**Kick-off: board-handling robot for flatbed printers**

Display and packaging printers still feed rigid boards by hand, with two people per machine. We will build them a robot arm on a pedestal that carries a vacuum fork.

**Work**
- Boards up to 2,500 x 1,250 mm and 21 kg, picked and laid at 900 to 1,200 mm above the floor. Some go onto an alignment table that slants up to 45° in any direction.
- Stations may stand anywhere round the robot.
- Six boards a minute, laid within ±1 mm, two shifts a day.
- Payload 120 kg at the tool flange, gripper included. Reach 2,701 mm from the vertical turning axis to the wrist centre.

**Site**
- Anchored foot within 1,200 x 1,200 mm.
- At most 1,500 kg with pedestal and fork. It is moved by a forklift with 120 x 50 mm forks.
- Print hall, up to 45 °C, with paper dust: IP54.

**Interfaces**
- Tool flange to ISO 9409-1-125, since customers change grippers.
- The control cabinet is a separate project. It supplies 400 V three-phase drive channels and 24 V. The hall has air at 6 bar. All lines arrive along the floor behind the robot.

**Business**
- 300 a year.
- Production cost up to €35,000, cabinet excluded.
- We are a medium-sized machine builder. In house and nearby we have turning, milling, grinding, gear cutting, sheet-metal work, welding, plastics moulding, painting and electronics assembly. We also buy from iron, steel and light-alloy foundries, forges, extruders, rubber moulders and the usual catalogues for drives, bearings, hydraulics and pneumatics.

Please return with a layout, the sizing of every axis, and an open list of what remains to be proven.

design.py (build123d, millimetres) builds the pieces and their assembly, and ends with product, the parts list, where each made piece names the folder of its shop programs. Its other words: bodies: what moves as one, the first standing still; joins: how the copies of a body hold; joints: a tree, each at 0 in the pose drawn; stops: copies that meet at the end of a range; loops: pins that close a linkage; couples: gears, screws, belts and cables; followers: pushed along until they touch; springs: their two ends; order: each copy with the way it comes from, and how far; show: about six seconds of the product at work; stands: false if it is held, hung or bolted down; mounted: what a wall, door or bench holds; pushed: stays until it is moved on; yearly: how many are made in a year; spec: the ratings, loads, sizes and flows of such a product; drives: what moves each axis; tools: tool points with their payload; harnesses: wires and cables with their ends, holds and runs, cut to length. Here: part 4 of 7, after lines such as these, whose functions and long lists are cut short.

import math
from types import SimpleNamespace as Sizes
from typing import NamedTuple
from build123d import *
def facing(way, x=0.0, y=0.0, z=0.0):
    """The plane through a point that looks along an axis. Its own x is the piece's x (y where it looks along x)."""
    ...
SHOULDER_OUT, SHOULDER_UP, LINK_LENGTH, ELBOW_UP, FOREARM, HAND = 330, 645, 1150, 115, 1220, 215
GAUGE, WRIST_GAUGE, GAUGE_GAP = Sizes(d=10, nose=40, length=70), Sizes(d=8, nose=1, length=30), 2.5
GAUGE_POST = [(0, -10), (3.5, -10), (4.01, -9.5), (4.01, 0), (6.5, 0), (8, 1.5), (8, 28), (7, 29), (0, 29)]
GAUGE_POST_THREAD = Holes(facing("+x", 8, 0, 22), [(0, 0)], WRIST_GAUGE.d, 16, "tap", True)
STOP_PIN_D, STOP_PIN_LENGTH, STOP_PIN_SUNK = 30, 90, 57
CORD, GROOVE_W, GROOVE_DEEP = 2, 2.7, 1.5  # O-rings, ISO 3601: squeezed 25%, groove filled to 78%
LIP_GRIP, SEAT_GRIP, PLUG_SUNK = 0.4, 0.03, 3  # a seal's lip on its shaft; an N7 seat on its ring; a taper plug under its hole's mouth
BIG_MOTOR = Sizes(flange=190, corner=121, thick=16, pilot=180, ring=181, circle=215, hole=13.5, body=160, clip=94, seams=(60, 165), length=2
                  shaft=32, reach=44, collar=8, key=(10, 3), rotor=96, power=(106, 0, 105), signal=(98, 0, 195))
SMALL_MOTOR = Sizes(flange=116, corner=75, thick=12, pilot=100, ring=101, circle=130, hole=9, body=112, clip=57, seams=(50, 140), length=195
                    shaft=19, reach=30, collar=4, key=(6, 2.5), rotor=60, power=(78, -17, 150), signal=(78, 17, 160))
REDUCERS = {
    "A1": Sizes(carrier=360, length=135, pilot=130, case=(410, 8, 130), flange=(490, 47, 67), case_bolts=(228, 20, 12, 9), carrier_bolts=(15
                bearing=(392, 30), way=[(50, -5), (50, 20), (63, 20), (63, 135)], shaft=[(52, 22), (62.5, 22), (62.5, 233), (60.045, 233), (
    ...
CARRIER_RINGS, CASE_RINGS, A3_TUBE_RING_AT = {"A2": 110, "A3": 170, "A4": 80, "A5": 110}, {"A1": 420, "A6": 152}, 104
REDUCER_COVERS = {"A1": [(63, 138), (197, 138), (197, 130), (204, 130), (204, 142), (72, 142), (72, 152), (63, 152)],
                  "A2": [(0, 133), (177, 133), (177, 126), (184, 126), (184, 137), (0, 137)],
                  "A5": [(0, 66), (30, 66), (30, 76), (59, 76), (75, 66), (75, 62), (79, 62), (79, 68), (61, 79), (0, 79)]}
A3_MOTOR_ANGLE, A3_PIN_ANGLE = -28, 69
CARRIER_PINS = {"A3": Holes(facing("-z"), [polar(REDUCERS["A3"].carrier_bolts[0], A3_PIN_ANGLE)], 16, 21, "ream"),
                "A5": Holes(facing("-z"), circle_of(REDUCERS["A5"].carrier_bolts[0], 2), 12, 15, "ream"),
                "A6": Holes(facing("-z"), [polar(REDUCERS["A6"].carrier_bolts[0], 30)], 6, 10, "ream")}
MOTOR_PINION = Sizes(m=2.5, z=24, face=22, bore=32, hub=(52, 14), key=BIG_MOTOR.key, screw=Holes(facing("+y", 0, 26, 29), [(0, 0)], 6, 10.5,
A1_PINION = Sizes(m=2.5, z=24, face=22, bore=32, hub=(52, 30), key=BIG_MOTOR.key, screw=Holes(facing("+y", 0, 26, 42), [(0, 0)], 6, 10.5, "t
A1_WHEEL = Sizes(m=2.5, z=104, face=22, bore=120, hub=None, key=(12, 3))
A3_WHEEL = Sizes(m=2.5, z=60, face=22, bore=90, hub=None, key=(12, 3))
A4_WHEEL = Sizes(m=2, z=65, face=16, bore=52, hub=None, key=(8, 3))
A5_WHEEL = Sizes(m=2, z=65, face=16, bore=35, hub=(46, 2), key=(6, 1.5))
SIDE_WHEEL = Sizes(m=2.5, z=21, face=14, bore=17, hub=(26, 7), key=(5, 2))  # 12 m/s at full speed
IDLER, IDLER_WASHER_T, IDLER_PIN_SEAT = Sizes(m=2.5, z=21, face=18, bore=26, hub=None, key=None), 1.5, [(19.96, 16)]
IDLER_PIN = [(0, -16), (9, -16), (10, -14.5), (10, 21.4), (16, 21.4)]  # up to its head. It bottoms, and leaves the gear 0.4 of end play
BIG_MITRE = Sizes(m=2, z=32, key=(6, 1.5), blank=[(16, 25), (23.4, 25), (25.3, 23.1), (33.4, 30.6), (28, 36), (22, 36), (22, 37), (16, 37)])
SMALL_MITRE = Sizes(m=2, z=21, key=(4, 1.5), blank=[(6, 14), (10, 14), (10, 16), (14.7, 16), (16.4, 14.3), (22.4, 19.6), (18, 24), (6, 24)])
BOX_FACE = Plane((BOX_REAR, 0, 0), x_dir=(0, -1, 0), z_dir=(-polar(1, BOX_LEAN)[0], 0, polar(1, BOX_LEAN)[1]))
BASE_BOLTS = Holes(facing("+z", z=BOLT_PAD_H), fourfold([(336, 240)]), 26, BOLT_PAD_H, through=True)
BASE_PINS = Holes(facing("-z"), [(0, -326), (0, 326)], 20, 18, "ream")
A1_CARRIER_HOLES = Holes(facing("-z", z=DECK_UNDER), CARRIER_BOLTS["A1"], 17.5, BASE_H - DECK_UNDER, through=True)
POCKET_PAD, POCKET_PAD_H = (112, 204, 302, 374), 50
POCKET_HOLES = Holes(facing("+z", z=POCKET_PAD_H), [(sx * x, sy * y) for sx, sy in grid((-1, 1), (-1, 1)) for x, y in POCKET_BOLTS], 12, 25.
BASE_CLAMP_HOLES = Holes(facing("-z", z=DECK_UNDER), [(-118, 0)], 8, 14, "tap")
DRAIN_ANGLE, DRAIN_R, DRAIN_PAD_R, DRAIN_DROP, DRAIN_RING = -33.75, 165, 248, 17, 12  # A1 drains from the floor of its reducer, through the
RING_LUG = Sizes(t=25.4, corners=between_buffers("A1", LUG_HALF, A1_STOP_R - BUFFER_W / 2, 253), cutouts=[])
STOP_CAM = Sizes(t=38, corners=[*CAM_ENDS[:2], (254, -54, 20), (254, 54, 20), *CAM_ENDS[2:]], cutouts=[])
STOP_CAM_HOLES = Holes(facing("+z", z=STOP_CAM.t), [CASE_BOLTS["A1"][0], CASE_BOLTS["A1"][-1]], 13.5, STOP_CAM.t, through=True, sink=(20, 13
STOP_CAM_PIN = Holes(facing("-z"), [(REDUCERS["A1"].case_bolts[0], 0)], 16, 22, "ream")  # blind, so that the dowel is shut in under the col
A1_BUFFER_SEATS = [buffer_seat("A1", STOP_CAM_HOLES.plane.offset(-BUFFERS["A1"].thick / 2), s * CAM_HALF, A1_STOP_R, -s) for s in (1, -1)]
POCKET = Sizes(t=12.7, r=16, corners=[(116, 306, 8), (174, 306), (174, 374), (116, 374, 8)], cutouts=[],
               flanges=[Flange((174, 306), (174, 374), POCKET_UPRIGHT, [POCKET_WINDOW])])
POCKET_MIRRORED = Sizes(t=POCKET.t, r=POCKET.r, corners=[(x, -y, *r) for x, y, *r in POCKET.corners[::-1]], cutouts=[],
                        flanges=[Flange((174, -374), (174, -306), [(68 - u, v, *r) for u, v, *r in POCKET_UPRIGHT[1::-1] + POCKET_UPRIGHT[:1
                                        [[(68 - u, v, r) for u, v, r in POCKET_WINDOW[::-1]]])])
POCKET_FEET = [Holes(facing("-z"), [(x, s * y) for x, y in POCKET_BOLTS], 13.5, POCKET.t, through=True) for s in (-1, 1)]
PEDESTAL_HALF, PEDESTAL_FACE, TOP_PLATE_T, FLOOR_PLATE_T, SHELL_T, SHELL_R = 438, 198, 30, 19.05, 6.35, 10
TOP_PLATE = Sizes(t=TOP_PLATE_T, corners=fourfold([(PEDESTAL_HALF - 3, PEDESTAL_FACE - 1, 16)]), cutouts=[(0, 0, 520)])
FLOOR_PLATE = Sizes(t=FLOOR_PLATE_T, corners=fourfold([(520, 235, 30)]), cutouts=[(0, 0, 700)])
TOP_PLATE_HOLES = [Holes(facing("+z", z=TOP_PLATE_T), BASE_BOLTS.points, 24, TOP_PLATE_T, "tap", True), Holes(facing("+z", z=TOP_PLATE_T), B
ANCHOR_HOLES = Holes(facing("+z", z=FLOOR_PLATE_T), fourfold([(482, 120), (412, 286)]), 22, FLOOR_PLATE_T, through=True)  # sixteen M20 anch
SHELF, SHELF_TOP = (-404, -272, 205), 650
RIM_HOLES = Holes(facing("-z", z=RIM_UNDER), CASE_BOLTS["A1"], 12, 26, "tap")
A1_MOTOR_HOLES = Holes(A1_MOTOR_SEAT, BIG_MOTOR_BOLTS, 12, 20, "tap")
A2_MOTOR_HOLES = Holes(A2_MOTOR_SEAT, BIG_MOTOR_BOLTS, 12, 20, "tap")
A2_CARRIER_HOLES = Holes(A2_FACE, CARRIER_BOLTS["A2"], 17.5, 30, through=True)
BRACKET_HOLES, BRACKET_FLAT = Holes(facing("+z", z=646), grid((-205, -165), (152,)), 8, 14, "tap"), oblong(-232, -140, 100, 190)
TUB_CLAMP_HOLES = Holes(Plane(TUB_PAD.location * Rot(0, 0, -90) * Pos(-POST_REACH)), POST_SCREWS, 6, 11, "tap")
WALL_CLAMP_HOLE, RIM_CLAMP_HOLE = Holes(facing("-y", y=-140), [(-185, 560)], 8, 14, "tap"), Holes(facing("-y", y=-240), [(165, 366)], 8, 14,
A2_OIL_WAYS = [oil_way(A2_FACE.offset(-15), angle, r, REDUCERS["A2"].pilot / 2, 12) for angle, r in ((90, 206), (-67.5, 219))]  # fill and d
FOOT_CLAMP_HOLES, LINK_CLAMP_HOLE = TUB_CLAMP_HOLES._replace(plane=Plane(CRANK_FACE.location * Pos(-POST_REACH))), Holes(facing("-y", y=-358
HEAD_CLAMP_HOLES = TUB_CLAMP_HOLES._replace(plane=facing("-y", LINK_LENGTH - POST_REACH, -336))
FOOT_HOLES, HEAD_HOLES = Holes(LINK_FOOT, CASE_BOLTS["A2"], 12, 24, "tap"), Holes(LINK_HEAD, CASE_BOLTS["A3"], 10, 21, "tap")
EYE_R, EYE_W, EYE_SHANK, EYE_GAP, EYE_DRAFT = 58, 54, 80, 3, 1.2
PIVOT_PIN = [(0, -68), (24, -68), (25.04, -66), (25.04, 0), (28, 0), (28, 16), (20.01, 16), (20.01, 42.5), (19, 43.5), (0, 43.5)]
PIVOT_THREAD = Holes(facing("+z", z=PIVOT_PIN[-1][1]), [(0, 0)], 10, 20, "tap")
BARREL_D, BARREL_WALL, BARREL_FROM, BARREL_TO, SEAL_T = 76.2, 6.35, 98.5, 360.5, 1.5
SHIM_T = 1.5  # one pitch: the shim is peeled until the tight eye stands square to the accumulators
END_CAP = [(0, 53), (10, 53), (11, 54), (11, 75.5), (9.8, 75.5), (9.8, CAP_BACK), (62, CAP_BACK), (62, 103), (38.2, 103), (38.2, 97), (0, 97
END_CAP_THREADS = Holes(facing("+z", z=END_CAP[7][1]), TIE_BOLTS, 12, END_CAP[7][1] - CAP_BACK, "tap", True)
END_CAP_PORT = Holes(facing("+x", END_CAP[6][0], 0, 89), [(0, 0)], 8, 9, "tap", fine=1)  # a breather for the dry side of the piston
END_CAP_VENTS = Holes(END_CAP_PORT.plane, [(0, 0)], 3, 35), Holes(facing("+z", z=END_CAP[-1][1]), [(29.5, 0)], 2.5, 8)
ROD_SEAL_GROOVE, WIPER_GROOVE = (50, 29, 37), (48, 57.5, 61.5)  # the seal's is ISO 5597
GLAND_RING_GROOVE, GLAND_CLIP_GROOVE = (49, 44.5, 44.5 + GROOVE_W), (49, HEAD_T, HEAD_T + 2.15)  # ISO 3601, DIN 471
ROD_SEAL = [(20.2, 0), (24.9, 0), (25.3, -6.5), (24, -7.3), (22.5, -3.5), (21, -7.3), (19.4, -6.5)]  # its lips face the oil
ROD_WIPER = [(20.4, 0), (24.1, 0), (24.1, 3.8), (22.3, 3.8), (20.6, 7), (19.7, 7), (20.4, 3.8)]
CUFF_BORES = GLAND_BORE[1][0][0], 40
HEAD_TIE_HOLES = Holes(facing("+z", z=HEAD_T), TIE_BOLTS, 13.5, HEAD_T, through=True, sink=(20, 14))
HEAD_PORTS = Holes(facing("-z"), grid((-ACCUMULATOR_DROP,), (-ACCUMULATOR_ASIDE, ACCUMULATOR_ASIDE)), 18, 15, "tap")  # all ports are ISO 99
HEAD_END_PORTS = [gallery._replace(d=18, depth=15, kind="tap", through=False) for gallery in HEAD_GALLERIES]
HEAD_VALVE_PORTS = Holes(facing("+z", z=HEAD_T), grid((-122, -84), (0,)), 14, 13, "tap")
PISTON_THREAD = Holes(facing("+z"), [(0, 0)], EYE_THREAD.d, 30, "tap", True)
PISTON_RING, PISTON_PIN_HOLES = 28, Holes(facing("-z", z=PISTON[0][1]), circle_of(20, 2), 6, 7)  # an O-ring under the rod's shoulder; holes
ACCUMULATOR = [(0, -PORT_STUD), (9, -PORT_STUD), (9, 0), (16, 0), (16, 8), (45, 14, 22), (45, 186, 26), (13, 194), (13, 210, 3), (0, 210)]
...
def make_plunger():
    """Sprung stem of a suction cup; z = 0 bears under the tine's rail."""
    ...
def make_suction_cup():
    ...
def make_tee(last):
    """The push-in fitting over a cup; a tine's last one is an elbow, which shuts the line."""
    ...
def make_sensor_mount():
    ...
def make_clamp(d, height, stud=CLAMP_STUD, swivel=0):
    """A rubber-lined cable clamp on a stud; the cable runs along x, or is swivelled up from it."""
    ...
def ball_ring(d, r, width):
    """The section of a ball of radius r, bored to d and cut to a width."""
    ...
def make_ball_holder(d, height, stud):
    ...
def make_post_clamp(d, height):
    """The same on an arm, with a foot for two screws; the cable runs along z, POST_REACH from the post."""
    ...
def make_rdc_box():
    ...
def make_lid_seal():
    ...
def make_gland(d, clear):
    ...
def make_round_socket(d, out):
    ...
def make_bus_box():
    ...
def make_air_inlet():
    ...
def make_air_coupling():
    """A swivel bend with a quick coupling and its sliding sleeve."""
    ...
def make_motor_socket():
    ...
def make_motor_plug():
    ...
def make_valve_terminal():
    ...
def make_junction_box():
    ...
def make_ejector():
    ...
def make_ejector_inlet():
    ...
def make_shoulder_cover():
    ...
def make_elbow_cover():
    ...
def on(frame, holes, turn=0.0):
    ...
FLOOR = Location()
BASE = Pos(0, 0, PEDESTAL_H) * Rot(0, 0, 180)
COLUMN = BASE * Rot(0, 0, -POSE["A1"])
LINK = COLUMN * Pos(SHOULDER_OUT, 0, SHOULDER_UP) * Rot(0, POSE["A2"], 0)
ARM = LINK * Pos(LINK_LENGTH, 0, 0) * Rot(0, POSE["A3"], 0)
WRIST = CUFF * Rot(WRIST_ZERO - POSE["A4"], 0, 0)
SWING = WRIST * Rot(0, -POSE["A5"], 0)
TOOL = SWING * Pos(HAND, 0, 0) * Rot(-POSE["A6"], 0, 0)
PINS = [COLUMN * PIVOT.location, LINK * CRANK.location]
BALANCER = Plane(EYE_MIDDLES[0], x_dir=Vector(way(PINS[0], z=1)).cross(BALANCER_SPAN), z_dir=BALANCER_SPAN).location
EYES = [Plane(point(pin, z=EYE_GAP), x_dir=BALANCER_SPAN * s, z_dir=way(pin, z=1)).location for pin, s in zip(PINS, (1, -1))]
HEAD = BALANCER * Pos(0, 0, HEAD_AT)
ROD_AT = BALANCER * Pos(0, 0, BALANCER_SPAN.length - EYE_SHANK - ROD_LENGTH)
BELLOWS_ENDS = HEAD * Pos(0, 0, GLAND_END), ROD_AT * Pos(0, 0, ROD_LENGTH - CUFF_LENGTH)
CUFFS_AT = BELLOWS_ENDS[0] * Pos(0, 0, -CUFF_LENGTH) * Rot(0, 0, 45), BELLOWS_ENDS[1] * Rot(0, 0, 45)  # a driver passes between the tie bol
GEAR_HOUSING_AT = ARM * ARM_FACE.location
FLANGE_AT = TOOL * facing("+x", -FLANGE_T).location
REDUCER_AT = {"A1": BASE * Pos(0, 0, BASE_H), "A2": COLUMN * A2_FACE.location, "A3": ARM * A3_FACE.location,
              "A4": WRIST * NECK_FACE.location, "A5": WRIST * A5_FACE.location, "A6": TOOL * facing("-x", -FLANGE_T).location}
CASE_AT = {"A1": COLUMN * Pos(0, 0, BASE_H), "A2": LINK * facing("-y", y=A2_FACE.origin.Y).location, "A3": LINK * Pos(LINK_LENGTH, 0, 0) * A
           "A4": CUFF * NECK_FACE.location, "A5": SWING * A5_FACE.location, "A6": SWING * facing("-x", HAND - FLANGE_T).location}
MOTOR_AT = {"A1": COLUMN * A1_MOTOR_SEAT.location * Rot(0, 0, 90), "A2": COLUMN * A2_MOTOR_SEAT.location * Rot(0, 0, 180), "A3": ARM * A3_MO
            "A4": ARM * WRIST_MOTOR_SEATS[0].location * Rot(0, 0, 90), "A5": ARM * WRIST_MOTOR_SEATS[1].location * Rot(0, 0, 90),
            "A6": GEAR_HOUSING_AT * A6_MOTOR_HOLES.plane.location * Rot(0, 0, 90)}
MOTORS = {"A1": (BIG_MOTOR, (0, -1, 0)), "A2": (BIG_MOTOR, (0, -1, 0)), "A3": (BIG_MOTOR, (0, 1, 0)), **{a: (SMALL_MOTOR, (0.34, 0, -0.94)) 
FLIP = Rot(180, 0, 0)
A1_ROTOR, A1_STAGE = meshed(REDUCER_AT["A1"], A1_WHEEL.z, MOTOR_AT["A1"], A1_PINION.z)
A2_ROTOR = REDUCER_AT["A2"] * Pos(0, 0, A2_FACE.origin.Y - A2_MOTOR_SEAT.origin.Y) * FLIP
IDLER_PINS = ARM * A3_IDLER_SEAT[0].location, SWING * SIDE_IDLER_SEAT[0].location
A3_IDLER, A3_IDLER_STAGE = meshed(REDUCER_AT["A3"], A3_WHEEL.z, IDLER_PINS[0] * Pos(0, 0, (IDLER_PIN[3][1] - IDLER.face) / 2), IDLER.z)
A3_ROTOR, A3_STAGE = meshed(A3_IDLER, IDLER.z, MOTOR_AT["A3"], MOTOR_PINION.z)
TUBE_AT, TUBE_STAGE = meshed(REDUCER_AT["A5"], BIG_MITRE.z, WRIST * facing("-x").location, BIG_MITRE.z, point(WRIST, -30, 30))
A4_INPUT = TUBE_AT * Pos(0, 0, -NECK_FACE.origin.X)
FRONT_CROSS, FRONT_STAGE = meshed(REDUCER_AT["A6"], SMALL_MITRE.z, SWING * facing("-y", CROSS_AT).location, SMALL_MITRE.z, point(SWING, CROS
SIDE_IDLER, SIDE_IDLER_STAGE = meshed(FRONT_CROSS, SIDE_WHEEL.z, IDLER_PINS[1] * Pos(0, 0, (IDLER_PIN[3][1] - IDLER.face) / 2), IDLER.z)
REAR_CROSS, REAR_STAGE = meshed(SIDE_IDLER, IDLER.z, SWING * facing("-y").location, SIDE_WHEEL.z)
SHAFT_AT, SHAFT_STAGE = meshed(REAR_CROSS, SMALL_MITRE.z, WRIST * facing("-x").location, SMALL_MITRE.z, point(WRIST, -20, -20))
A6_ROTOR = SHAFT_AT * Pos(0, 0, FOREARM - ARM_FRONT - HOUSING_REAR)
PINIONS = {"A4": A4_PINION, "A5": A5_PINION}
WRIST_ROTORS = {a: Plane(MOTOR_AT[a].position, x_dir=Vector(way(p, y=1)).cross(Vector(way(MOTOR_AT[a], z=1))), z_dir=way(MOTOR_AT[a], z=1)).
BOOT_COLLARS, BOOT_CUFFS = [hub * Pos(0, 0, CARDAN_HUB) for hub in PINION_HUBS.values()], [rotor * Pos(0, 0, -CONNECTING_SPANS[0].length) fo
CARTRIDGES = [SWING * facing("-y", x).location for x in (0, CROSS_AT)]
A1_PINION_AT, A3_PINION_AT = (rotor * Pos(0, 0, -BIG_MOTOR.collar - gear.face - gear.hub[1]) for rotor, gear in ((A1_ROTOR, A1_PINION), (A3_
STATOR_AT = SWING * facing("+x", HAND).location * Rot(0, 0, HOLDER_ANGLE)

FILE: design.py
HUB_AT = TOOL * facing("+x", FEED_T).location
BAR_AT = TOOL * facing("+x", BEAM_FRONT - BAR_T).location
CUPS = [TOOL * Pos(x, y, TINE_UP + TINE_RAIL[1][1]) for y in TINE_AT for x in CUP_AT]
TEES = [TOOL * Pos(x, y, VACUUM_LINE_Z) for y in TINE_AT for x in CUP_AT]
SENSOR_PLATE_AT, MOUNT_AT = TOOL * facing("+x", BEAM_FRONT).location, TOOL * facing("-x", SENSOR_X + MOUNT_W / 2).location
SENSOR_AT = on(MOUNT_AT, SENSOR_HOLE)

STOP_CAM_AT = CASE_AT["A1"] * facing("-z", z=REDUCERS["A1"].flange[1]).location
PLATE_AT = BASE * BOX_FACE.location
MOTOR_SOCKET_PLACE = PLATE_AT * Pos(*MOTOR_SOCKET_AT, CONNECTOR_PLATE.t)
DATA_SOCKET, AIR_INLET = seats(PLATE_AT, ROUND_SOCKETS)
BUS_BOX_AT, AIR_COUPLING = PLATE_AT * Pos(0, 0, CONNECTOR_PLATE.t), on(AIR_INLET, AIR_NIPPLE_THREAD)
EARTH_AT = on(PLATE_AT, EARTH_STUD)
EARTH_INSIDE, EARTH_OUTSIDE = EARTH_AT * Pos(0, 0, -CONNECTOR_PLATE.t), EARTH_AT * Pos(0, 0, NUT_H + WASHER_T)
RDC = COLUMN * Pos(*RDC_AT, SHELF_TOP)
ARCH_AT = COLUMN * BRACKET_HOLES.plane.location
VALVES_AT = ARM * VALVE_HOLES.plane.location
ON_VALVES = VALVES_AT * Pos(0, 0, VALVE_PLATE.t)
INLET_AT = TOOL * Pos(HOSE_INLET[0], -HOSE_INLET[1], BEAM_TOP) * Rot(0, 0, 48)
HOSE_BRACKET_AT = STATOR_AT * facing("-z", z=BRACKET_UNDER).location
CLAMPS = {"Base clamp": (on(BASE, BASE_CLAMP_HOLES), 25, 160), "Wall clamp": (on(COLUMN, WALL_CLAMP_HOLE, -80), 25, 58), "Rim clamp": (on(COLUMN, RIM_CLAMP_HOLE), 25, 100),
          "Link clamp": (on(LINK, LINK_CLAMP_HOLE), 25, 58), "Arch clamp": (on(ARCH_AT, ARCH_CLAMP_HOLE, 8), 16, 182, NUT_STUD),
          "Hose clamp": (on(VALVES_AT, HOSE_CLAMP_HOLE, 90), HOSE_D, 30, NUT_STUD), "Tool clamp": (on(HOSE_BRACKET_AT, TOOL_CLAMP_HOLE, 217), HOSE_D, 45, NUT_STUD)}
CLAMP_SWIVELS = {"Hose clamp": 18}
# The wear rings grip the corrugations of the tool hose where it lies on the wrist. They go with the hose, and are counted with the wrist
WEAR_RINGS = [ARM * Plane(at, z_dir=along).location for at, along in (((1060.5, 171, -24), (0.06, -0.49, 0.87)), ((1062.5, 139, 31), (0.01, -0.52, 0.86)), ((1062.5, 106, 84), (0, -0.54, 0.84)))]
POST_CLAMPS = {"Column clamp": (COLUMN * TUB_CLAMP_HOLES.plane.location, 25, 200), "Shoulder clamp": (LINK * FOOT_CLAMP_HOLES.plane.location, 25, 16),
               "Head clamp": (LINK * HEAD_CLAMP_HOLES.plane.location, 25, 74), "Elbow clamp": (ARM * ELBOW_CLAMP_HOLES.plane.location, 25, 100)}

if __name__ == "__main__":
    pedestal_floor_plate = make_plate(FLOOR_PLATE, ANCHOR_HOLES)
    pedestal_shell = make_pedestal_shell()
    pedestal_top_plate = make_plate(TOP_PLATE, *TOP_PLATE_HOLES)
    base = make_base()
    base_pin = make_dowel(20, 40)
    base_diamond_pin = make_diamond_pin(20, 40)
    base_washer = make_ring(25, 44, 4)
    base_bolt = make_hex_bolt(24, 65)
    forklift_pocket_left = make_plate(POCKET, POCKET_FEET[0])
    forklift_pocket_right = make_plate(POCKET_MIRRORED, POCKET_FEET[1])
    pocket_bolt = make_hex_bolt(12, 35)
    rotating_column = make_column()
    link_arm = make_link_arm()
    pivot_pin = make_turned(PIVOT_PIN, PIVOT_THREAD)
    eye_bearing_inner = make_race(40, 80, 28, True)
    eye_bearing_outer = make_race(40, 80, 28, False)
    pin_retainer = make_ring(11, 48, 4)
    retainer_screw_with_thread_lock = make_cap_screw(10, 20)
    balancer_eye = make_eye()

    cylinder_end_cap = make_turned(END_CAP, END_CAP_THREADS, END_CAP_PORT, *END_CAP_VENTS)
    breather = make_breather()
    eye_shim = make_ring(22.5, 44, SHIM_T)
    cylinder_barrel = make_barrel()
    barrel_seal = make_ring(64, 76, SEAL_T)
    cylinder_head = make_cylinder_head()
    tie_bolt = make_cap_screw(12, 300)
    rod_gland = make_rod_gland()
    rod_seal = make_turned(ROD_SEAL)
    rod_wiper = make_turned(ROD_WIPER)
    gland_o_ring = make_o_ring(GLAND_RING_GROOVE[0] - 0.5)
    gland_circlip = make_circlip(GLAND_CLIP_GROOVE[0], 59.4, 2)
    port_seal = make_ring(18.7, 26, SEAL_T)
    valve_seal = make_ring(14.7, 22, SEAL_T)
    filling_valve = make_oil_valve(17, 36)
    relief_valve = make_oil_valve(15, 42)
    accumulator = make_turned(ACCUMULATOR)
    pressure_gauge = make_gauge()
    filling_plug = make_oil_plug()
    piston_rod = make_piston_rod()
    piston = make_piston()
    piston_o_ring = make_o_ring(PISTON_RING)
    piston_seal = make_ring(51.8, 64.4, 5.6)
    rod_bellows = make_bellows((BELLOWS_ENDS[1].position - BELLOWS_ENDS[0].position).length)
    bellows_rear_cuff = make_cuff(CUFF_BORES[0])
    bellows_front_cuff = make_cuff(CUFF_BORES[1])
    bellows_rear_clip = make_worm_clip(CUFF_BORES[0])
    bellows_front_clip = make_worm_clip(CUFF_BORES[1])
    arm_housing = make_arm_housing()
    a1_reducer_case = make_reducer_case("A1")
    a1_reducer_carrier = make_reducer_carrier("A1")
    a1_reducer_input = make_reducer_input("A1")
    a1_main_bearing = make_main_bearing("A1")
    a1_reducer_cover = make_turned(REDUCER_COVERS["A1"])
    a1_lip_seal = make_main_seal("A1")
    a1_motor = make_motor(*MOTORS["A1"])
    a1_motor_rotor = make_rotor(BIG_MOTOR)
    a2_reducer_case = make_reducer_case("A2")
    a2_reducer_carrier = make_reducer_carrier("A2")
    a2_reducer_input = make_reducer_input("A2")
    a2_main_bearing = make_main_bearing("A2")
    a2_reducer_cover = make_turned(REDUCER_COVERS["A2"])
    a2_lip_seal = make_main_seal("A2")
    a3_reducer_case = make_reducer_case("A3")
    a3_reducer_carrier = make_reducer_carrier("A3")
    a3_reducer_input = make_reducer_input("A3")
    a3_main_bearing = make_main_bearing("A3")
    a3_lip_seal = make_main_seal("A3")
    a3_motor = make_motor(*MOTORS["A3"])
    a4_reducer_case = make_reducer_case("A4")
    a4_reducer_carrier = make_reducer_carrier("A4")
    a4_reducer_input = make_reducer_input("A4")
    a4_main_bearing = make_main_bearing("A4")
    a4_lip_seal = make_main_seal("A4")
    a4_motor = make_motor(*MOTORS["A4"])
    a4_motor_rotor = make_rotor(SMALL_MOTOR)
    a5_reducer_case = make_reducer_case("A5")
    a5_reducer_carrier = make_reducer_carrier("A5")
    a5_reducer_input = make_reducer_input("A5")
    a5_main_bearing = make_main_bearing("A5")
    a5_reducer_cover = make_turned(REDUCER_COVERS["A5"])
    a5_lip_seal = make_main_seal("A5")
    a6_reducer_case = make_reducer_case("A6")
    a6_reducer_carrier = make_reducer_carrier("A6")
    a6_reducer_input = make_reducer_input("A6")
    a6_main_bearing = make_main_bearing("A6")
    a6_lip_seal = make_main_seal("A6")
    a6_motor = make_motor(*MOTORS["A6"])
    a1_case_screw = make_cap_screw(12, 40)
    a1_carrier_screw = make_cap_screw(16, 55)
    a1_motor_screw = make_cap_screw(12, 30)
    a3_case_screw = make_cap_screw(10, 35)
    a3_carrier_screw = make_cap_screw(12, 55)
    a3_carrier_washer = make_ring(13, 24, 2.5)
    a3_carrier_pin = make_diamond_pin(16, 40)
    a5_carrier_pin = make_diamond_pin(A5_PIN_HOLES.d, 2 * A5_PIN_HOLES.depth)
    stop_cam_pin = make_dowel(16.012, 40)
    a6_carrier_pin = make_dowel(6, 20)
    a3_motor_screw = make_cap_screw(12, 35)
    wrist_motor_screw = make_cap_screw(8, 25)
    wrist_screw = make_cap_screw(10, 200)
    a5_carrier_screw = make_cap_screw(10, 80)
    a5_case_screw = make_cap_screw(8, 35)
    a6_case_screw = make_cap_screw(8, 30)
    cartridge_screw = make_cap_screw(5, 16)
    side_cover_screw = make_cap_screw(5, 20)
    tool_flange_screw_with_thread_lock = make_cap_screw(8, 20)
    motor_pinion = make_spur_gear(MOTOR_PINION)
    a1_pinion = make_spur_gear(A1_PINION)
    idler_gear = make_spur_gear(IDLER)
    idler_pin = make_idler_pin(A3_IDLER_PIN)
    side_idler_pin = make_idler_pin(SIDE_IDLER_PIN)
    idler_needle_bearing = make_ring(20.06, IDLER.bore, IDLER.face - 1)
    idler_thrust_washer = make_ring(20.2, 32, IDLER_WASHER_T)
    pinion_set_screw_with_thread_lock = make_set_screw(6, 10)
    motor_o_ring = make_o_ring(BIG_MOTOR.ring)
    a6_motor_o_ring = make_o_ring(SMALL_MOTOR.ring)
    a2_carrier_o_ring = make_o_ring(CARRIER_RINGS["A2"])
    a3_carrier_o_ring = make_o_ring(CARRIER_RINGS["A3"])
    a4_carrier_o_ring = make_o_ring(CARRIER_RINGS["A4"])
    a5_carrier_o_ring = make_o_ring(CARRIER_RINGS["A5"])
    a1_case_o_ring = make_o_ring(CASE_RINGS["A1"])
    a6_case_o_ring = make_o_ring(CASE_RINGS["A6"])
    a3_tube_o_ring = make_o_ring(69.5)
    a1_drain_o_ring = make_o_ring(DRAIN_RING)
    a2_oil_plug = make_set_screw(14, 10)
    a1_centre_gear = make_spur_gear(A1_WHEEL)
    a3_centre_gear = make_spur_gear(A3_WHEEL)
    a4_spur_gear = make_spur_gear(A4_WHEEL)
    a5_spur_gear = make_spur_gear(A5_WHEEL)
    wrist_gear_housing = make_gear_housing()
    wrist_neck = make_wrist_body()
    swing_housing = make_swing_housing()
    wrist_cap = make_turned(WRIST_CAP, WRIST_CAP_HOLES)
    side_cover = make_side_cover()
    tool_flange = make_turned(TOOL_FLANGE, FLANGE_SCREWS, FLANGE_THREADS, FLANGE_DOWEL, FLANGE_PIN, A6_NOTCH)
    bearing_cartridge = make_turned(CARTRIDGE, CARTRIDGE_HOLES)
    a5_tube_shaft = make_shaft(A5_TUBE)
    a6_centre_shaft = make_shaft(A6_SHAFT)
    a6_coupling = make_coupling()
    coupling_set_screw_with_thread_lock = make_set_screw(5, 6)
    bearing_spacer = make_turned(BEARING_SPACER)
    bore_circlip = make_circlip(30.4, BORE_CLIP[0], 1.5)
    pinion_front_bearing_inner = make_race(PINION_FRONT.inside, PINION_FRONT.outside, PINION_FRONT.width, True)
    pinion_front_bearing_outer = make_race(PINION_FRONT.inside, PINION_FRONT.outside, PINION_FRONT.width, False)
    shaft_circlip = make_circlip(SHAFT_CLIP[0], 20.8, 1)
    cross_shaft_spacer = make_turned(CROSS_SPACER)
    pinion_seal = make_lip_seal(17, 35.2, 7)
    trunnion_seal = make_lip_seal(50, 65, 8)
    neck_sealing_cap = make_turned([(0, 6), (32, 6), (32, 0), (35.6, 0), (36.15, 1), (36.15, 9), (0, 9)])
    large_mitre_gear = make_mitre_gear(BIG_MITRE)
    small_mitre_gear = make_mitre_gear(SMALL_MITRE)
    tube_key = make_key(6, 4, 10)
    tube_front_bearing_inner = make_race(35, 72, 17, True)
    tube_front_bearing_outer = make_race(35, 72, 17, False)
    tube_rear_bearing_inner = make_race(35, 47, 7, True)
    tube_rear_bearing_outer = make_race(35, 47, 7, False)
    neck_circlip = make_circlip(62.2, NECK_CLIP[0], 2.5)
    centre_shaft_bearing_inner = make_race(CENTRE_BEARING.inside, CENTRE_BEARING.outside, CENTRE_BEARING.inner, True)
    centre_shaft_bearing_outer = make_race(CENTRE_BEARING.inside, CENTRE_BEARING.outside, CENTRE_BEARING.outer, False)
    trunnion_bearing_inner = make_race(50, 65, 7, True)
    trunnion_bearing_outer = make_race(50, 65, 7, False)
    cross_shaft = make_shaft(CROSS_SHAFT)
    side_gear = make_spur_gear(SIDE_WHEEL)
    mitre_key = make_key(4, 4, 8)
    centre_shaft_key = make_key(4, 4, 12)
    side_gear_key = make_key(5, 5, 18)
    side_gear_washer = make_ring(6.6, 22, 2)
    side_gear_screw_with_thread_lock = make_cap_screw(6, 12)
    front_cross_bearing_inner = make_race(17, 35, 10, True)
    front_cross_bearing_outer = make_race(17, 35, 10, False)
    a4_pinion_shaft = make_shaft(PINION_SHAFTS["A4"])
    connecting_shaft = make_connecting_shaft()
    joint_boot = make_joint_boot()
    boot_collar = make_boot_collar()
    boot_hub_band = make_boot_band(HUB_R)
    boot_shaft_band = make_boot_band(SHAFT_NECK_R)
    pinion_hub = make_cardan_hub(17.03, (5, 2))
    a5_pinion_shaft = make_shaft(PINION_SHAFTS["A5"])
    feed_through_rotor = make_feed_rotor()
    feed_through_stator = make_feed_stator()
    flange_dowel = make_dowel(10, 24)
    beam_dowel = make_dowel(8, 28)
    beam_diamond_pin = make_diamond_pin(8, 28)
    beam_screw_with_thread_lock = make_cap_screw(10, 60)
    stator_screw_with_thread_lock = make_cap_screw(6, 30)
    hose_bracket_screw_with_thread_lock = make_hex_bolt(8, 35)
    beam_washer = make_ring(10.5, 20, 2)
    beam_hub_plate = make_plate(HUB_PLATE, HUB_EDGE_THREADS, HUB_HOLES, HUB_PINS)
    beam_hood = make_sheet(BEAM_HOOD)
    beam_floor = make_sheet(BEAM_FLOOR)
    tine_bar = make_tine_bar()
    tine_bar_upper_screw_with_thread_lock = make_cap_screw(6, 16)
    tine = make_tine()
    tine_tip = make_turned(TINE_TIP)
    cup_plunger = make_plunger()
    cup_elbow = make_tee(True)
    hose_grommet = make_turned(GROMMET)
    cup_tee = make_tee(False)
    suction_cup = make_suction_cup()
    sensor_plate = make_sheet(SENSOR_PLATE)
    sensor_mount = make_sensor_mount()
    sheet_sensor = make_turned(SHEET_SENSOR)
    a1_cable_tube = make_turned(A1_TUBE)
    a1_stop_ring = make_stop_ring()
    a1_stop_lug = make_sheet(RING_LUG)
    a1_stop_cam = make_plate(STOP_CAM, STOP_CAM_HOLES, STOP_CAM_PIN, *A1_BUFFER_SEATS)
    stop_cam_screw = make_cap_screw(12, 65)
    a1_buffer = make_block_buffer("A1")
    a2_front_buffer = make_block_buffer("A2")
    a3_buffer = make_block_buffer("A3")
    buffer_screw = make_cap_screw(6, 20)
    a5_buffer = make_buffer(40, 16, 8, 7)
    gauge_cartridge = make_gauge_cartridge(GAUGE)
    wrist_gauge_cartridge = make_gauge_cartridge(WRIST_GAUGE)
    gauge_post = make_turned(GAUGE_POST, GAUGE_POST_THREAD)
    a1_tube_seal = make_lip_seal(100, 120, 12)
    a3_cable_tube = make_turned(A3_TUBE)
    stop_pin = make_dowel(STOP_PIN_D, STOP_PIN_LENGTH)
    link_earth_screw = make_cap_screw(6, 10)
    a2_rear_buffer = make_buffer(63, 60, 20, 30)
    connector_plate = make_plate(CONNECTOR_PLATE, SOCKET_SCREWS, ROUND_SOCKETS, BUS_BOX_SCREWS, EARTH_STUD)
    motor_socket = make_motor_socket()
    motor_socket_screw = make_cap_screw(4, 10)
    motor_cable_plug = make_motor_plug()
    data_socket = make_round_socket(23, 26)
    tool_signal_socket = make_bus_box()
    air_inlet = make_air_inlet()
    air_coupling = make_air_coupling()
    earth_bolt = make_hex_bolt(8, 30)
    earth_stud_nut = make_nut()
    earth_washer = make_ring(8.4, 16, WASHER_T)
    converter_box = make_rdc_box()
    resolver_board = make_sheet(RDC_BOARD)
    board_screw_with_thread_lock = make_cap_screw(3, 8)
    lid_seal = make_lid_seal()
    lid_washer = make_ring(4.3, 9, LID_GAP)
    converter_lid = make_sheet(RDC_LID)
    converter_lid_screw = make_cap_screw(4, 12)
    cable_gland = make_gland(12, 5.4)
    vent_plug = make_round_socket(22, 10)
    arch_bracket = make_plate(ARCH_BRACKET, ARCH_CLAMP_HOLE)
    arch_bracket_screw_with_thread_lock = make_cap_screw(8, 16)
    valve_plate = make_plate(VALVE_PLATE, *VALVE_THREADS, HOSE_CLAMP_HOLE)
    valve_terminal = make_valve_terminal()
    junction_box = make_junction_box()
    valve_screw = make_cap_screw(5, 12)
    hose_bracket = make_plate(HOSE_BRACKET, TOOL_CLAMP_HOLE, STATOR_THREADS)
    vacuum_ejector = make_ejector()
    ejector_inlet = make_ejector_inlet()
    shoulder_cover = make_shoulder_cover()
    elbow_cover = make_elbow_cover()
    base_clamp = make_clamp(*CLAMPS["Base clamp"][1:])
    wall_clamp = make_clamp(*CLAMPS["Wall clamp"][1:])
    rim_clamp = make_clamp(*CLAMPS["Rim clamp"][1:])
    link_clamp = make_clamp(*CLAMPS["Link clamp"][1:])
    arch_clamp = make_clamp(*CLAMPS["Arch clamp"][1:])
    arm_gland = make_gland(25, 14)
    hose_clamp = make_clamp(*CLAMPS["Hose clamp"][1:], CLAMP_SWIVELS["Hose clamp"])
    tool_clamp = make_ball_holder(*CLAMPS["Tool clamp"][1:])
    wear_ring = make_turned(ball_ring(HOSE_D, WEAR_RING_R, WEAR_RING_W))
    arch_clamp_nut = make_lock_nut()
    column_clamp = make_post_clamp(*POST_CLAMPS["Column clamp"][1:])
    shoulder_clamp = make_post_clamp(*POST_CLAMPS["Shoulder clamp"][1:])
    head_clamp = make_post_clamp(*POST_CLAMPS["Head clamp"][1:])
    elbow_clamp = make_post_clamp(*POST_CLAMPS["Elbow clamp"][1:])
    assembly = Compound(children=[
        FLOOR * pedestal_floor_plate,  # Pedestal floor plate-1
        *[place * pedestal_shell for place in [Pos(0, 0, FLOOR_PLATE_T) * Rot(0, 0, a) for a in (0, 180)]],  # Pedestal shell
        BASE * Pos(0, 0, -TOP_PLATE_T) * pedestal_top_plate,  # Pedestal top plate-1
        BASE * base,  # Base-1

        seats(BASE, BASE_PINS, -16)[0] * base_pin,  # Base pin-1
        seats(BASE, BASE_PINS, 24)[1] * FLIP * Rot(0, 0, 90) * base_diamond_pin,  # Base diamond pin-1
        *[place * base_washer for place in seats(BASE, BASE_BOLTS)],  # Base washer
        *[place * base_bolt for place in seats(BASE, BASE_BOLTS, 4)],  # Base bolt
        *[place * forklift_pocket_left for place in [BASE * Rot(0, 0, a) * Pos(0, 0, POCKET_PAD_H) for a in (0, 180)]],  # Forklift pocket left
        *[place * forklift_pocket_right for place in [BASE * Rot(0, 0, a) * Pos(0, 0, POCKET_PAD_H) for a in (0, 180)]],  # Forklift pocket right
        *[place * pocket_bolt for place in seats(BASE, POCKET_HOLES, POCKET.t)],  # Pocket bolt
        COLUMN * rotating_column,  # Rotating column-1
        LINK * link_arm,  # Link arm-1
        PINS[0] * pivot_pin,  # Pivot pin-1
        PINS[1] * pivot_pin,  # Pivot pin-2
        PINS[0] * Pos(0, 0, 16) * eye_bearing_inner,  # Eye bearing inner-1
        PINS[1] * Pos(0, 0, 16) * eye_bearing_inner,  # Eye bearing inner-2
        PINS[0] * Pos(0, 0, 16) * eye_bearing_outer,  # Eye bearing outer-1
        PINS[1] * Pos(0, 0, 16) * eye_bearing_outer,  # Eye bearing outer-2
        PINS[0] * Pos(0, 0, 44) * pin_retainer,  # Pin retainer-1
        PINS[1] * Pos(0, 0, 44) * pin_retainer,  # Pin retainer-2
        PINS[0] * Pos(0, 0, 48) * retainer_screw_with_thread_lock,  # Retainer screw with thread lock-1
        PINS[1] * Pos(0, 0, 48) * retainer_screw_with_thread_lock,  # Retainer screw with thread lock-2
        EYES[0] * balancer_eye,  # Balancer eye-1
        EYES[1] * balancer_eye,  # Balancer eye-2
        BALANCER * cylinder_end_cap,  # Cylinder end cap-1
        on(BALANCER, END_CAP_PORT) * breather,  # Breather-1
        BALANCER * Pos(0, 0, EYE_SHANK) * eye_shim,  # Eye shim-1
        BALANCER * Pos(0, 0, BARREL_FROM) * cylinder_barrel,  # Cylinder barrel-1
        *[place * barrel_seal for place in [BALANCER * Pos(0, 0, z) for z in (BARREL_FROM - SEAL_T, BARREL_TO)]],  # Barrel seal
        HEAD * cylinder_head,  # Cylinder head-1
        *[place * tie_bolt for place in seats(HEAD, HEAD_TIE_HOLES, -HEAD_TIE_HOLES.sink[1])],  # Tie bolt
        HEAD * rod_gland,  # Rod gland-1
        HEAD * Pos(0, 0, ROD_SEAL_GROOVE[2]) * rod_seal,  # Rod seal-1
        HEAD * Pos(0, 0, WIPER_GROOVE[1]) * rod_wiper,  # Rod wiper-1
        HEAD * Pos(0, 0, GLAND_RING_GROOVE[1] + GROOVE_W / 2) * gland_o_ring,  # Gland O-ring-1
        HEAD * Pos(0, 0, GLAND_CLIP_GROOVE[1]) * gland_circlip,  # Gland circlip-1
        *[place * port_seal for place in seats(HEAD, HEAD_PORTS) + seats(HEAD, HEAD_END_PORTS[0])],  # Port seal
        *[place * valve_seal for place in seats(HEAD, HEAD_VALVE_PORTS)],  # Valve seal
        seats(HEAD, HEAD_VALVE_PORTS, SEAL_T)[0] * filling_valve,  # Filling valve-1
        seats(HEAD, HEAD_VALVE_PORTS, SEAL_T)[1] * relief_valve,  # Relief valve-1
        *[place * accumulator for place in seats(HEAD, HEAD_PORTS, SEAL_T)],  # Accumulator
        *[place * pressure_gauge for place in seats(HEAD, HEAD_END_PORTS[0], SEAL_T)],  # Pressure gauge
        *[place * filling_plug for place in seats(HEAD, HEAD_END_PORTS[1])],  # Filling plug
        ROD_AT * piston_rod,  # Piston rod-1
        ROD_AT * piston,  # Piston-1
        in_groove(ROD_AT, PISTON_THREAD.plane) * piston_o_ring,  # Piston O-ring-1
        ROD_AT * Pos(0, 0, -19) * piston_seal,  # Piston seal-1
        BELLOWS_ENDS[0] * rod_bellows,  # Rod bellows-1
        CUFFS_AT[0] * bellows_rear_cuff,  # Bellows rear cuff-1
        CUFFS_AT[1] * bellows_front_cuff,  # Bellows front cuff-1
        CUFFS_AT[0] * bellows_rear_clip,  # Bellows rear clip-1
        CUFFS_AT[1] * bellows_front_clip,  # Bellows front clip-1
        ARM * arm_housing,  # Arm housing-1
        CASE_AT["A1"] * a1_reducer_case,  # A1 reducer case-1
        REDUCER_AT["A1"] * a1_reducer_carrier,  # A1 reducer carrier-1
        REDUCER_AT["A1"] * a1_reducer_input,  # A1 reducer input-1
        *[place * a1_main_bearing for place in main_bearings("A1")],  # A1 main bearing
        CASE_AT["A1"] * a1_reducer_cover,  # A1 reducer cover-1
        main_seal("A1") * a1_lip_seal,  # A1 lip seal-1
        MOTOR_AT["A1"] * a1_motor,  # A1 motor-1
        A1_ROTOR * a1_motor_rotor,  # A1 motor rotor-1
        CASE_AT["A2"] * a2_reducer_case,  # A2 reducer case-1
        REDUCER_AT["A2"] * a2_reducer_carrier,  # A2 reducer carrier-1
        REDUCER_AT["A2"] * a2_reducer_input,  # A2 reducer input-1
        *[place * a2_main_bearing for place in main_bearings("A2")],  # A2 main bearing
        CASE_AT["A2"] * a2_reducer_cover,  # A2 reducer cover-1
        main_seal("A2") * a2_lip_seal,  # A2 lip seal-1
        MOTOR_AT["A2"] * a1_motor,  # A2 motor-1
        A2_ROTOR * a1_motor_rotor,  # A2 motor rotor-1
        CASE_AT["A3"] * a3_reducer_case,  # A3 reducer case-1
        REDUCER_AT["A3"] * a3_reducer_carrier,  # A3 reducer carrier-1
        REDUCER_AT["A3"] * a3_reducer_input,  # A3 reducer input-1
        *[place * a3_main_bearing for place in main_bearings("A3")],  # A3 main bearing
        *[place * a3_lip_seal for place in [main_seal("A3"), REDUCER_AT["A3"] * Pos(0, 0, REDUCERS["A3"].case[2]) * FLIP]],  # A3 lip seal
        MOTOR_AT["A3"] * a3_motor,  # A3 motor-1
        A3_ROTOR * a1_motor_rotor,  # A3 motor rotor-1
        CASE_AT["A4"] * a4_reducer_case,  # A4 reducer case-1
        REDUCER_AT["A4"] * a4_reducer_carrier,  # A4 reducer carrier-1
        A4_INPUT * a4_reducer_input,  # A4 reducer input-1
        *[place * a4_main_bearing for place in main_bearings("A4")],  # A4 main bearing
        main_seal("A4") * a4_lip_seal,  # A4 lip seal-1
        MOTOR_AT["A4"] * a4_motor,  # A4 motor-1
        WRIST_ROTORS["A4"] * a4_motor_rotor,  # A4 motor rotor-1
        CASE_AT["A5"] * a5_reducer_case,  # A5 reducer case-1
        REDUCER_AT["A5"] * a5_reducer_carrier,  # A5 reducer carrier-1
        REDUCER_AT["A5"] * a5_reducer_input,  # A5 reducer input-1
        *[place * a5_main_bearing for place in main_bearings("A5")],  # A5 main bearing
        CASE_AT["A5"] * a5_reducer_cover,  # A5 reducer cover-1
        main_seal("A5") * a5_lip_seal,  # A5 lip seal-1
        MOTOR_AT["A5"] * a4_motor,  # A5 motor-1
        WRIST_ROTORS["A5"] * a4_motor_rotor,  # A5 motor rotor-1
        CASE_AT["A6"] * a6_reducer_case,  # A6 reducer case-1
        REDUCER_AT["A6"] * a6_reducer_carrier,  # A6 reducer carrier-1
        REDUCER_AT["A6"] * a6_reducer_input,  # A6 reducer input-1
        *[place * a6_main_bearing for place in main_bearings("A6")],  # A6 main bearing
        main_seal("A6") * a6_lip_seal,  # A6 lip seal-1
        MOTOR_AT["A6"] * a6_motor,  # A6 motor-1
        A6_ROTOR * a4_motor_rotor,  # A6 motor rotor-1
        *[place * a1_case_screw for place in seats(COLUMN, RIM_HOLES, 20)[1:-1]],  # A1 case screw
        *[place * a1_carrier_screw for place in seats(BASE, A1_CARRIER_HOLES)],  # A1 carrier screw
        *[place * a1_motor_screw for place in seats(COLUMN, A1_MOTOR_HOLES, BIG_MOTOR.thick)],  # A1 motor screw
        *[place * a1_case_screw for place in seats(LINK, FOOT_HOLES, 22)],  # A2 case screw
        *[place * a1_carrier_screw for place in seats(REDUCER_AT["A2"], carrier_holes("A2"), A2_CARRIER_HOLES.depth)],  # A2 carrier screw
        *[place * a1_motor_screw for place in seats(COLUMN, A2_MOTOR_HOLES, BIG_MOTOR.thick)],  # A2 motor screw
        *[place * a3_case_screw for place in seats(LINK, HEAD_HOLES, 20)],  # A3 case screw
        *[place * a3_carrier_screw for place in seats(ARM, A3_CARRIER_HOLES)],  # A3 carrier screw
        *[place * a3_carrier_washer for place in seats(ARM, A3_CARRIER_HOLES, -A3_CARRIER_HOLES.sink[1])],  # A3 carrier washer
        on(ARM, A3_PIN_HOLES, -A3_PIN_ANGLE) * Pos(0, 0, -A3_PIN_HOLES.depth) * a3_carrier_pin,  # A3 carrier pin-1
        *[place * a6_carrier_pin for place in seats(REDUCER_AT["A6"], CARRIER_PINS["A6"], -CARRIER_PINS["A6"].depth)],  # A6 carrier pin
        *[place * a3_motor_screw for place in seats(ARM, A3_MOTOR_HOLES, BIG_MOTOR.thick)],  # A3 motor screw
        *[place * wrist_motor_screw for place in [seat for holes in WRIST_MOTOR_HOLES for seat in seats(ARM, holes, SMALL_MOTOR.thick)]],  # Wrist motor screw
        *[place * wrist_motor_screw for place in seats(GEAR_HOUSING_AT, A6_MOTOR_HOLES, SMALL_MOTOR.thick)],  # A6 motor screw
        *[place * wrist_screw for place in seats(ARM, CUFF_HOLES, 180)],  # Wrist screw
        *[place * a3_case_screw for place in seats(WRIST, NECK_HOLES)],  # Neck screw
        *[place * a5_carrier_screw for place in seats(WRIST, A5_CARRIER_HOLES, REDUCERS["A5"].length)],  # A5 carrier screw
        *[place * a5_carrier_pin for place in seats(WRIST, A5_PIN_HOLES, -A5_PIN_HOLES.depth)],  # A5 carrier pin
        *[place * a5_case_screw for place in seats(SWING, RING_HOLES, 14)],  # A5 case screw
        *[place * a6_case_screw for k, place in enumerate(seats(SWING, A6_CASE_HOLES, A6_FLANGE_T)) if k not in BRACKET_SCREWS],  # A6 case screw
        *[place * side_cover_screw for place in seats(SWING, CAP_HOLES, CAP_SEAT)],  # Wrist cap screw
        *[place * cartridge_screw for place in seats(SWING, CARTRIDGE_SCREWS, CARTRIDGE_HOLES.depth)],  # Cartridge screw
        *[place * side_cover_screw for place in seats(SWING, COVER_SCREWS, COVER_T - 5)],  # Side cover screw
        *[place * tool_flange_screw_with_thread_lock for place in seats(FLANGE_AT, FLANGE_SCREWS, -FLANGE_SCREWS.sink[1])],  # Tool flange screw with thread lock
        A1_PINION_AT * a1_pinion,  # A1 pinion-1
        A3_PINION_AT * motor_pinion,  # Motor pinion-1
        *[place * idler_gear for place in (A3_IDLER, SIDE_IDLER)],  # Idler gear
        IDLER_PINS[0] * idler_pin,  # Idler pin-1
        IDLER_PINS[1] * side_idler_pin,  # Side idler pin-1
        *[place * idler_needle_bearing for place in [idler * Pos(0, 0, 0.5) for idler in (A3_IDLER, SIDE_IDLER)]],  # Idler needle bearing
        *[place * idler_thrust_washer for place in [pin * Pos(0, 0, z) for pin in IDLER_PINS for z in (0, IDLER_PIN[3][1] - IDLER_WASHER_T)]],  # Idler thrust washer
        *[place * pinion_set_screw_with_thread_lock for place in seats(A1_PINION_AT, A1_PINION.screw) + seats(A3_PINION_AT, MOTOR_PINION.screw)],  # Pinion set screw with thread lock
        *[place * motor_o_ring for place in [in_groove(MOTOR_AT[a], facing("-z")) for a in ("A1", "A2")]],  # Motor O-ring
        in_groove(MOTOR_AT["A3"], facing("-z")) * motor_o_ring,  # Motor O-ring-3
        in_groove(MOTOR_AT["A6"], facing("-z")) * a6_motor_o_ring,  # A6 motor O-ring-1
        in_groove(REDUCER_AT["A2"], facing("-z")) * a2_carrier_o_ring,  # A2 carrier O-ring-1
        in_groove(REDUCER_AT["A3"], facing("-z")) * a3_carrier_o_ring,  # A3 carrier O-ring-1
        in_groove(REDUCER_AT["A4"], facing("-z")) * a4_carrier_o_ring,  # A4 carrier O-ring-1
        in_groove(REDUCER_AT["A5"], facing("-z")) * a5_carrier_o_ring,  # A5 carrier O-ring-1
        in_groove(CASE_AT["A1"], case_face("A1")) * a1_case_o_ring,  # A1 case O-ring-1
        in_groove(CASE_AT["A6"], case_face("A6")) * a6_case_o_ring,  # A6 case O-ring-1
        REDUCER_AT["A3"] * Pos(0, 0, A3_TUBE_RING_AT) * a3_tube_o_ring,  # A3 tube O-ring-1
        *[place * a2_oil_plug for place in [seats(COLUMN, port, -PLUG_SUNK)[0] for port, _ in A2_OIL_WAYS]],  # A2 oil plug
        *[place * a2_oil_plug for place in [seats(ARM, port, -PLUG_SUNK)[0] for port, _ in A3_OIL_WAYS]],  # A3 oil plug
        *[place * a2_oil_plug for place in [seats(SWING, port, -PLUG_SUNK)[0] for port, in A5_OIL_WAYS]],  # A5 oil plug
        REDUCER_AT["A1"] * Pos(0, 0, REDUCERS["A1"].shaft[2][1]) * a1_centre_gear,  # A1 centre gear-1
        REDUCER_AT["A3"] * Pos(0, 0, -36) * a3_centre_gear,  # A3 centre gear-1
        A4_INPUT * Pos(0, 0, 122) * a4_spur_gear,  # A4 spur gear-1
        TUBE_AT * Pos(0, 0, 401) * a5_spur_gear,  # A5 spur gear-1
        GEAR_HOUSING_AT * wrist_gear_housing,  # Wrist gear housing-1
        WRIST * wrist_neck,  # Wrist neck-1
        SWING * swing_housing,  # Swing housing-1
        SWING * SWING_RIM.location * wrist_cap,  # Wrist cap-1
        SWING * CASE_FACE.location * side_cover,  # Side cover-1
        FLANGE_AT * tool_flange,  # Tool flange-1
        *[place * bearing_cartridge for place in CARTRIDGES],  # Bearing cartridge
        TUBE_AT * a5_tube_shaft,  # A5 tube shaft-1
        SHAFT_AT * a6_centre_shaft,  # A6 centre shaft-1
        A6_ROTOR * Pos(0, 0, -SMALL_MOTOR.collar) * FLIP * a6_coupling,  # A6 coupling-1
        *[place * coupling_set_screw_with_thread_lock for place in seats(A6_ROTOR * Pos(0, 0, -SMALL_MOTOR.collar) * FLIP, HUB_SET_SCREW, -0.5)],  # Coupling set screw with thread lock
        *[place * bearing_spacer for place in [GEAR_HOUSING_AT * Pos(x, y, PINION_REAR_AT + PINION_REAR.width) for x, y in PINION_AT]],  # Bearing spacer
        *[place * bore_circlip for place in [GEAR_HOUSING_AT * Pos(x, y, BORE_CLIP[2]) * FLIP for x, y in PINION_AT]],  # Bore circlip
        *[place * pinion_front_bearing_inner for place in [pinion * Pos(0, 0, PINION_FRONT_AT) for pinion in PINIONS.values()]],  # Pinion front bearing inner
        *[place * pinion_front_bearing_outer for place in [pinion * Pos(0, 0, PINION_FRONT_AT) for pinion in PINIONS.values()]],  # Pinion front bearing outer
        *[place * shaft_circlip for place in [pinion * Pos(0, 0, SHAFT_CLIP[2]) * FLIP for pinion in PINIONS.values()]],  # Shaft circlip
        *[place * cross_shaft_spacer for place in [shaft * Pos(0, 0, CARTRIDGE[9][1]) for shaft in (FRONT_CROSS, REAR_CROSS)]],  # Cross shaft spacer

        *[place * joint_boot for place in BOOT_CUFFS],  # Joint boot
        *[place * boot_collar for place in BOOT_COLLARS],  # Boot collar
        *[place * boot_hub_band for place in [collar * Pos(0, 0, BANDS_AT[0]) for collar in BOOT_COLLARS]],  # Boot hub band
        *[place * boot_shaft_band for place in [cuff * Pos(0, 0, BANDS_AT[1]) for cuff in BOOT_CUFFS]],  # Boot shaft band
        *[place * a2_oil_plug for place in [seats(ARM, holes, -PLUG_SUNK)[0] for holes in HUB_ACCESS_HOLES]],  # Hub access plug
        *[place * pinion_seal for place in [GEAR_HOUSING_AT * Pos(x, y, HOUSING_REAR) for x, y in PINION_AT]],  # Pinion seal
        WRIST * TRUNNION_FACE.location * Pos(0, 0, -1) * FLIP * trunnion_seal,  # Trunnion seal-1
        WRIST * facing("+x", 37).location * neck_sealing_cap,  # Neck sealing cap-1
        REDUCER_AT["A5"] * Pos(0, 0, -DRUM_HALF) * large_mitre_gear,  # Large mitre gear-1
        TUBE_AT * large_mitre_gear,  # Large mitre gear-2
        REDUCER_AT["A6"] * Pos(0, 0, HAND - FLANGE_T - CROSS_AT) * FLIP * small_mitre_gear,  # Small mitre gear-1
        FRONT_CROSS * small_mitre_gear,  # Small mitre gear-2
        REAR_CROSS * small_mitre_gear,  # Small mitre gear-3
        SHAFT_AT * small_mitre_gear,  # Small mitre gear-4
        *[place * tube_key for place in [key_at(TUBE_AT, seat) for seat in A5_TUBE.keys]],  # Tube key
        TUBE_AT * Pos(0, 0, 37) * tube_front_bearing_inner,  # Tube front bearing inner-1
        TUBE_AT * Pos(0, 0, 37) * tube_front_bearing_outer,  # Tube front bearing outer-1
        TUBE_AT * Pos(0, 0, 420) * tube_rear_bearing_inner,  # Tube rear bearing inner-1
        TUBE_AT * Pos(0, 0, 420) * tube_rear_bearing_outer,  # Tube rear bearing outer-1
        WRIST * facing("+x", NECK_CLIP[1]).location * neck_circlip,  # Neck circlip-1
        SHAFT_AT * Pos(0, 0, CENTRE_BEARING.end) * FLIP * centre_shaft_bearing_inner,  # Centre shaft bearing inner-1
        SHAFT_AT * Pos(0, 0, CENTRE_BEARING.end) * FLIP * centre_shaft_bearing_outer,  # Centre shaft bearing outer-1
        WRIST * TRUNNION_FACE.location * Pos(0, 0, -16) * trunnion_bearing_inner,  # Trunnion bearing inner-1
        WRIST * TRUNNION_FACE.location * Pos(0, 0, -16) * trunnion_bearing_outer,  # Trunnion bearing outer-1
        FRONT_CROSS * cross_shaft,  # Cross shaft-1
        FRONT_CROSS * Pos(0, 0, 115) * FLIP * side_gear,  # Side gear-1
        key_at(FRONT_CROSS, CROSS_SHAFT.keys[0]) * mitre_key,  # Mitre key-1
        key_at(FRONT_CROSS, CROSS_SHAFT.keys[1]) * side_gear_key,  # Side gear key-1
        FRONT_CROSS * Pos(0, 0, 115) * side_gear_washer,  # Side gear washer-1
        *[place * side_gear_screw_with_thread_lock for place in seats(FRONT_CROSS, CROSS_SHAFT.end, 2.5)],  # Side gear screw with thread lock
        *[place * front_cross_bearing_inner for place in [FRONT_CROSS * Pos(0, 0, z) for z in CROSS_BEARINGS]],  # Front cross bearing inner
        *[place * front_cross_bearing_outer for place in [FRONT_CROSS * Pos(0, 0, z) for z in CROSS_BEARINGS]],  # Front cross bearing outer
        REAR_CROSS * cross_shaft,  # Cross shaft-2
        REAR_CROSS * Pos(0, 0, 115) * FLIP * side_gear,  # Side gear-2
        key_at(REAR_CROSS, CROSS_SHAFT.keys[0]) * mitre_key,  # Mitre key-2
        key_at(REAR_CROSS, CROSS_SHAFT.keys[1]) * side_gear_key,  # Side gear key-2
        REAR_CROSS * Pos(0, 0, 115) * side_gear_washer,  # Side gear washer-2
        *[place * side_gear_screw_with_thread_lock for place in seats(REAR_CROSS, CROSS_SHAFT.end, 2.5)],  # Side gear screw with thread lock
        *[place * front_cross_bearing_inner for place in [REAR_CROSS * Pos(0, 0, z) for z in CROSS_BEARINGS]],  # Rear cross bearing inner
        *[place * front_cross_bearing_outer for place in [REAR_CROSS * Pos(0, 0, z) for z in CROSS_BEARINGS]],  # Rear cross bearing outer
        key_at(SHAFT_AT, A6_SHAFT.keys[0]) * centre_shaft_key,  # Centre shaft key-1
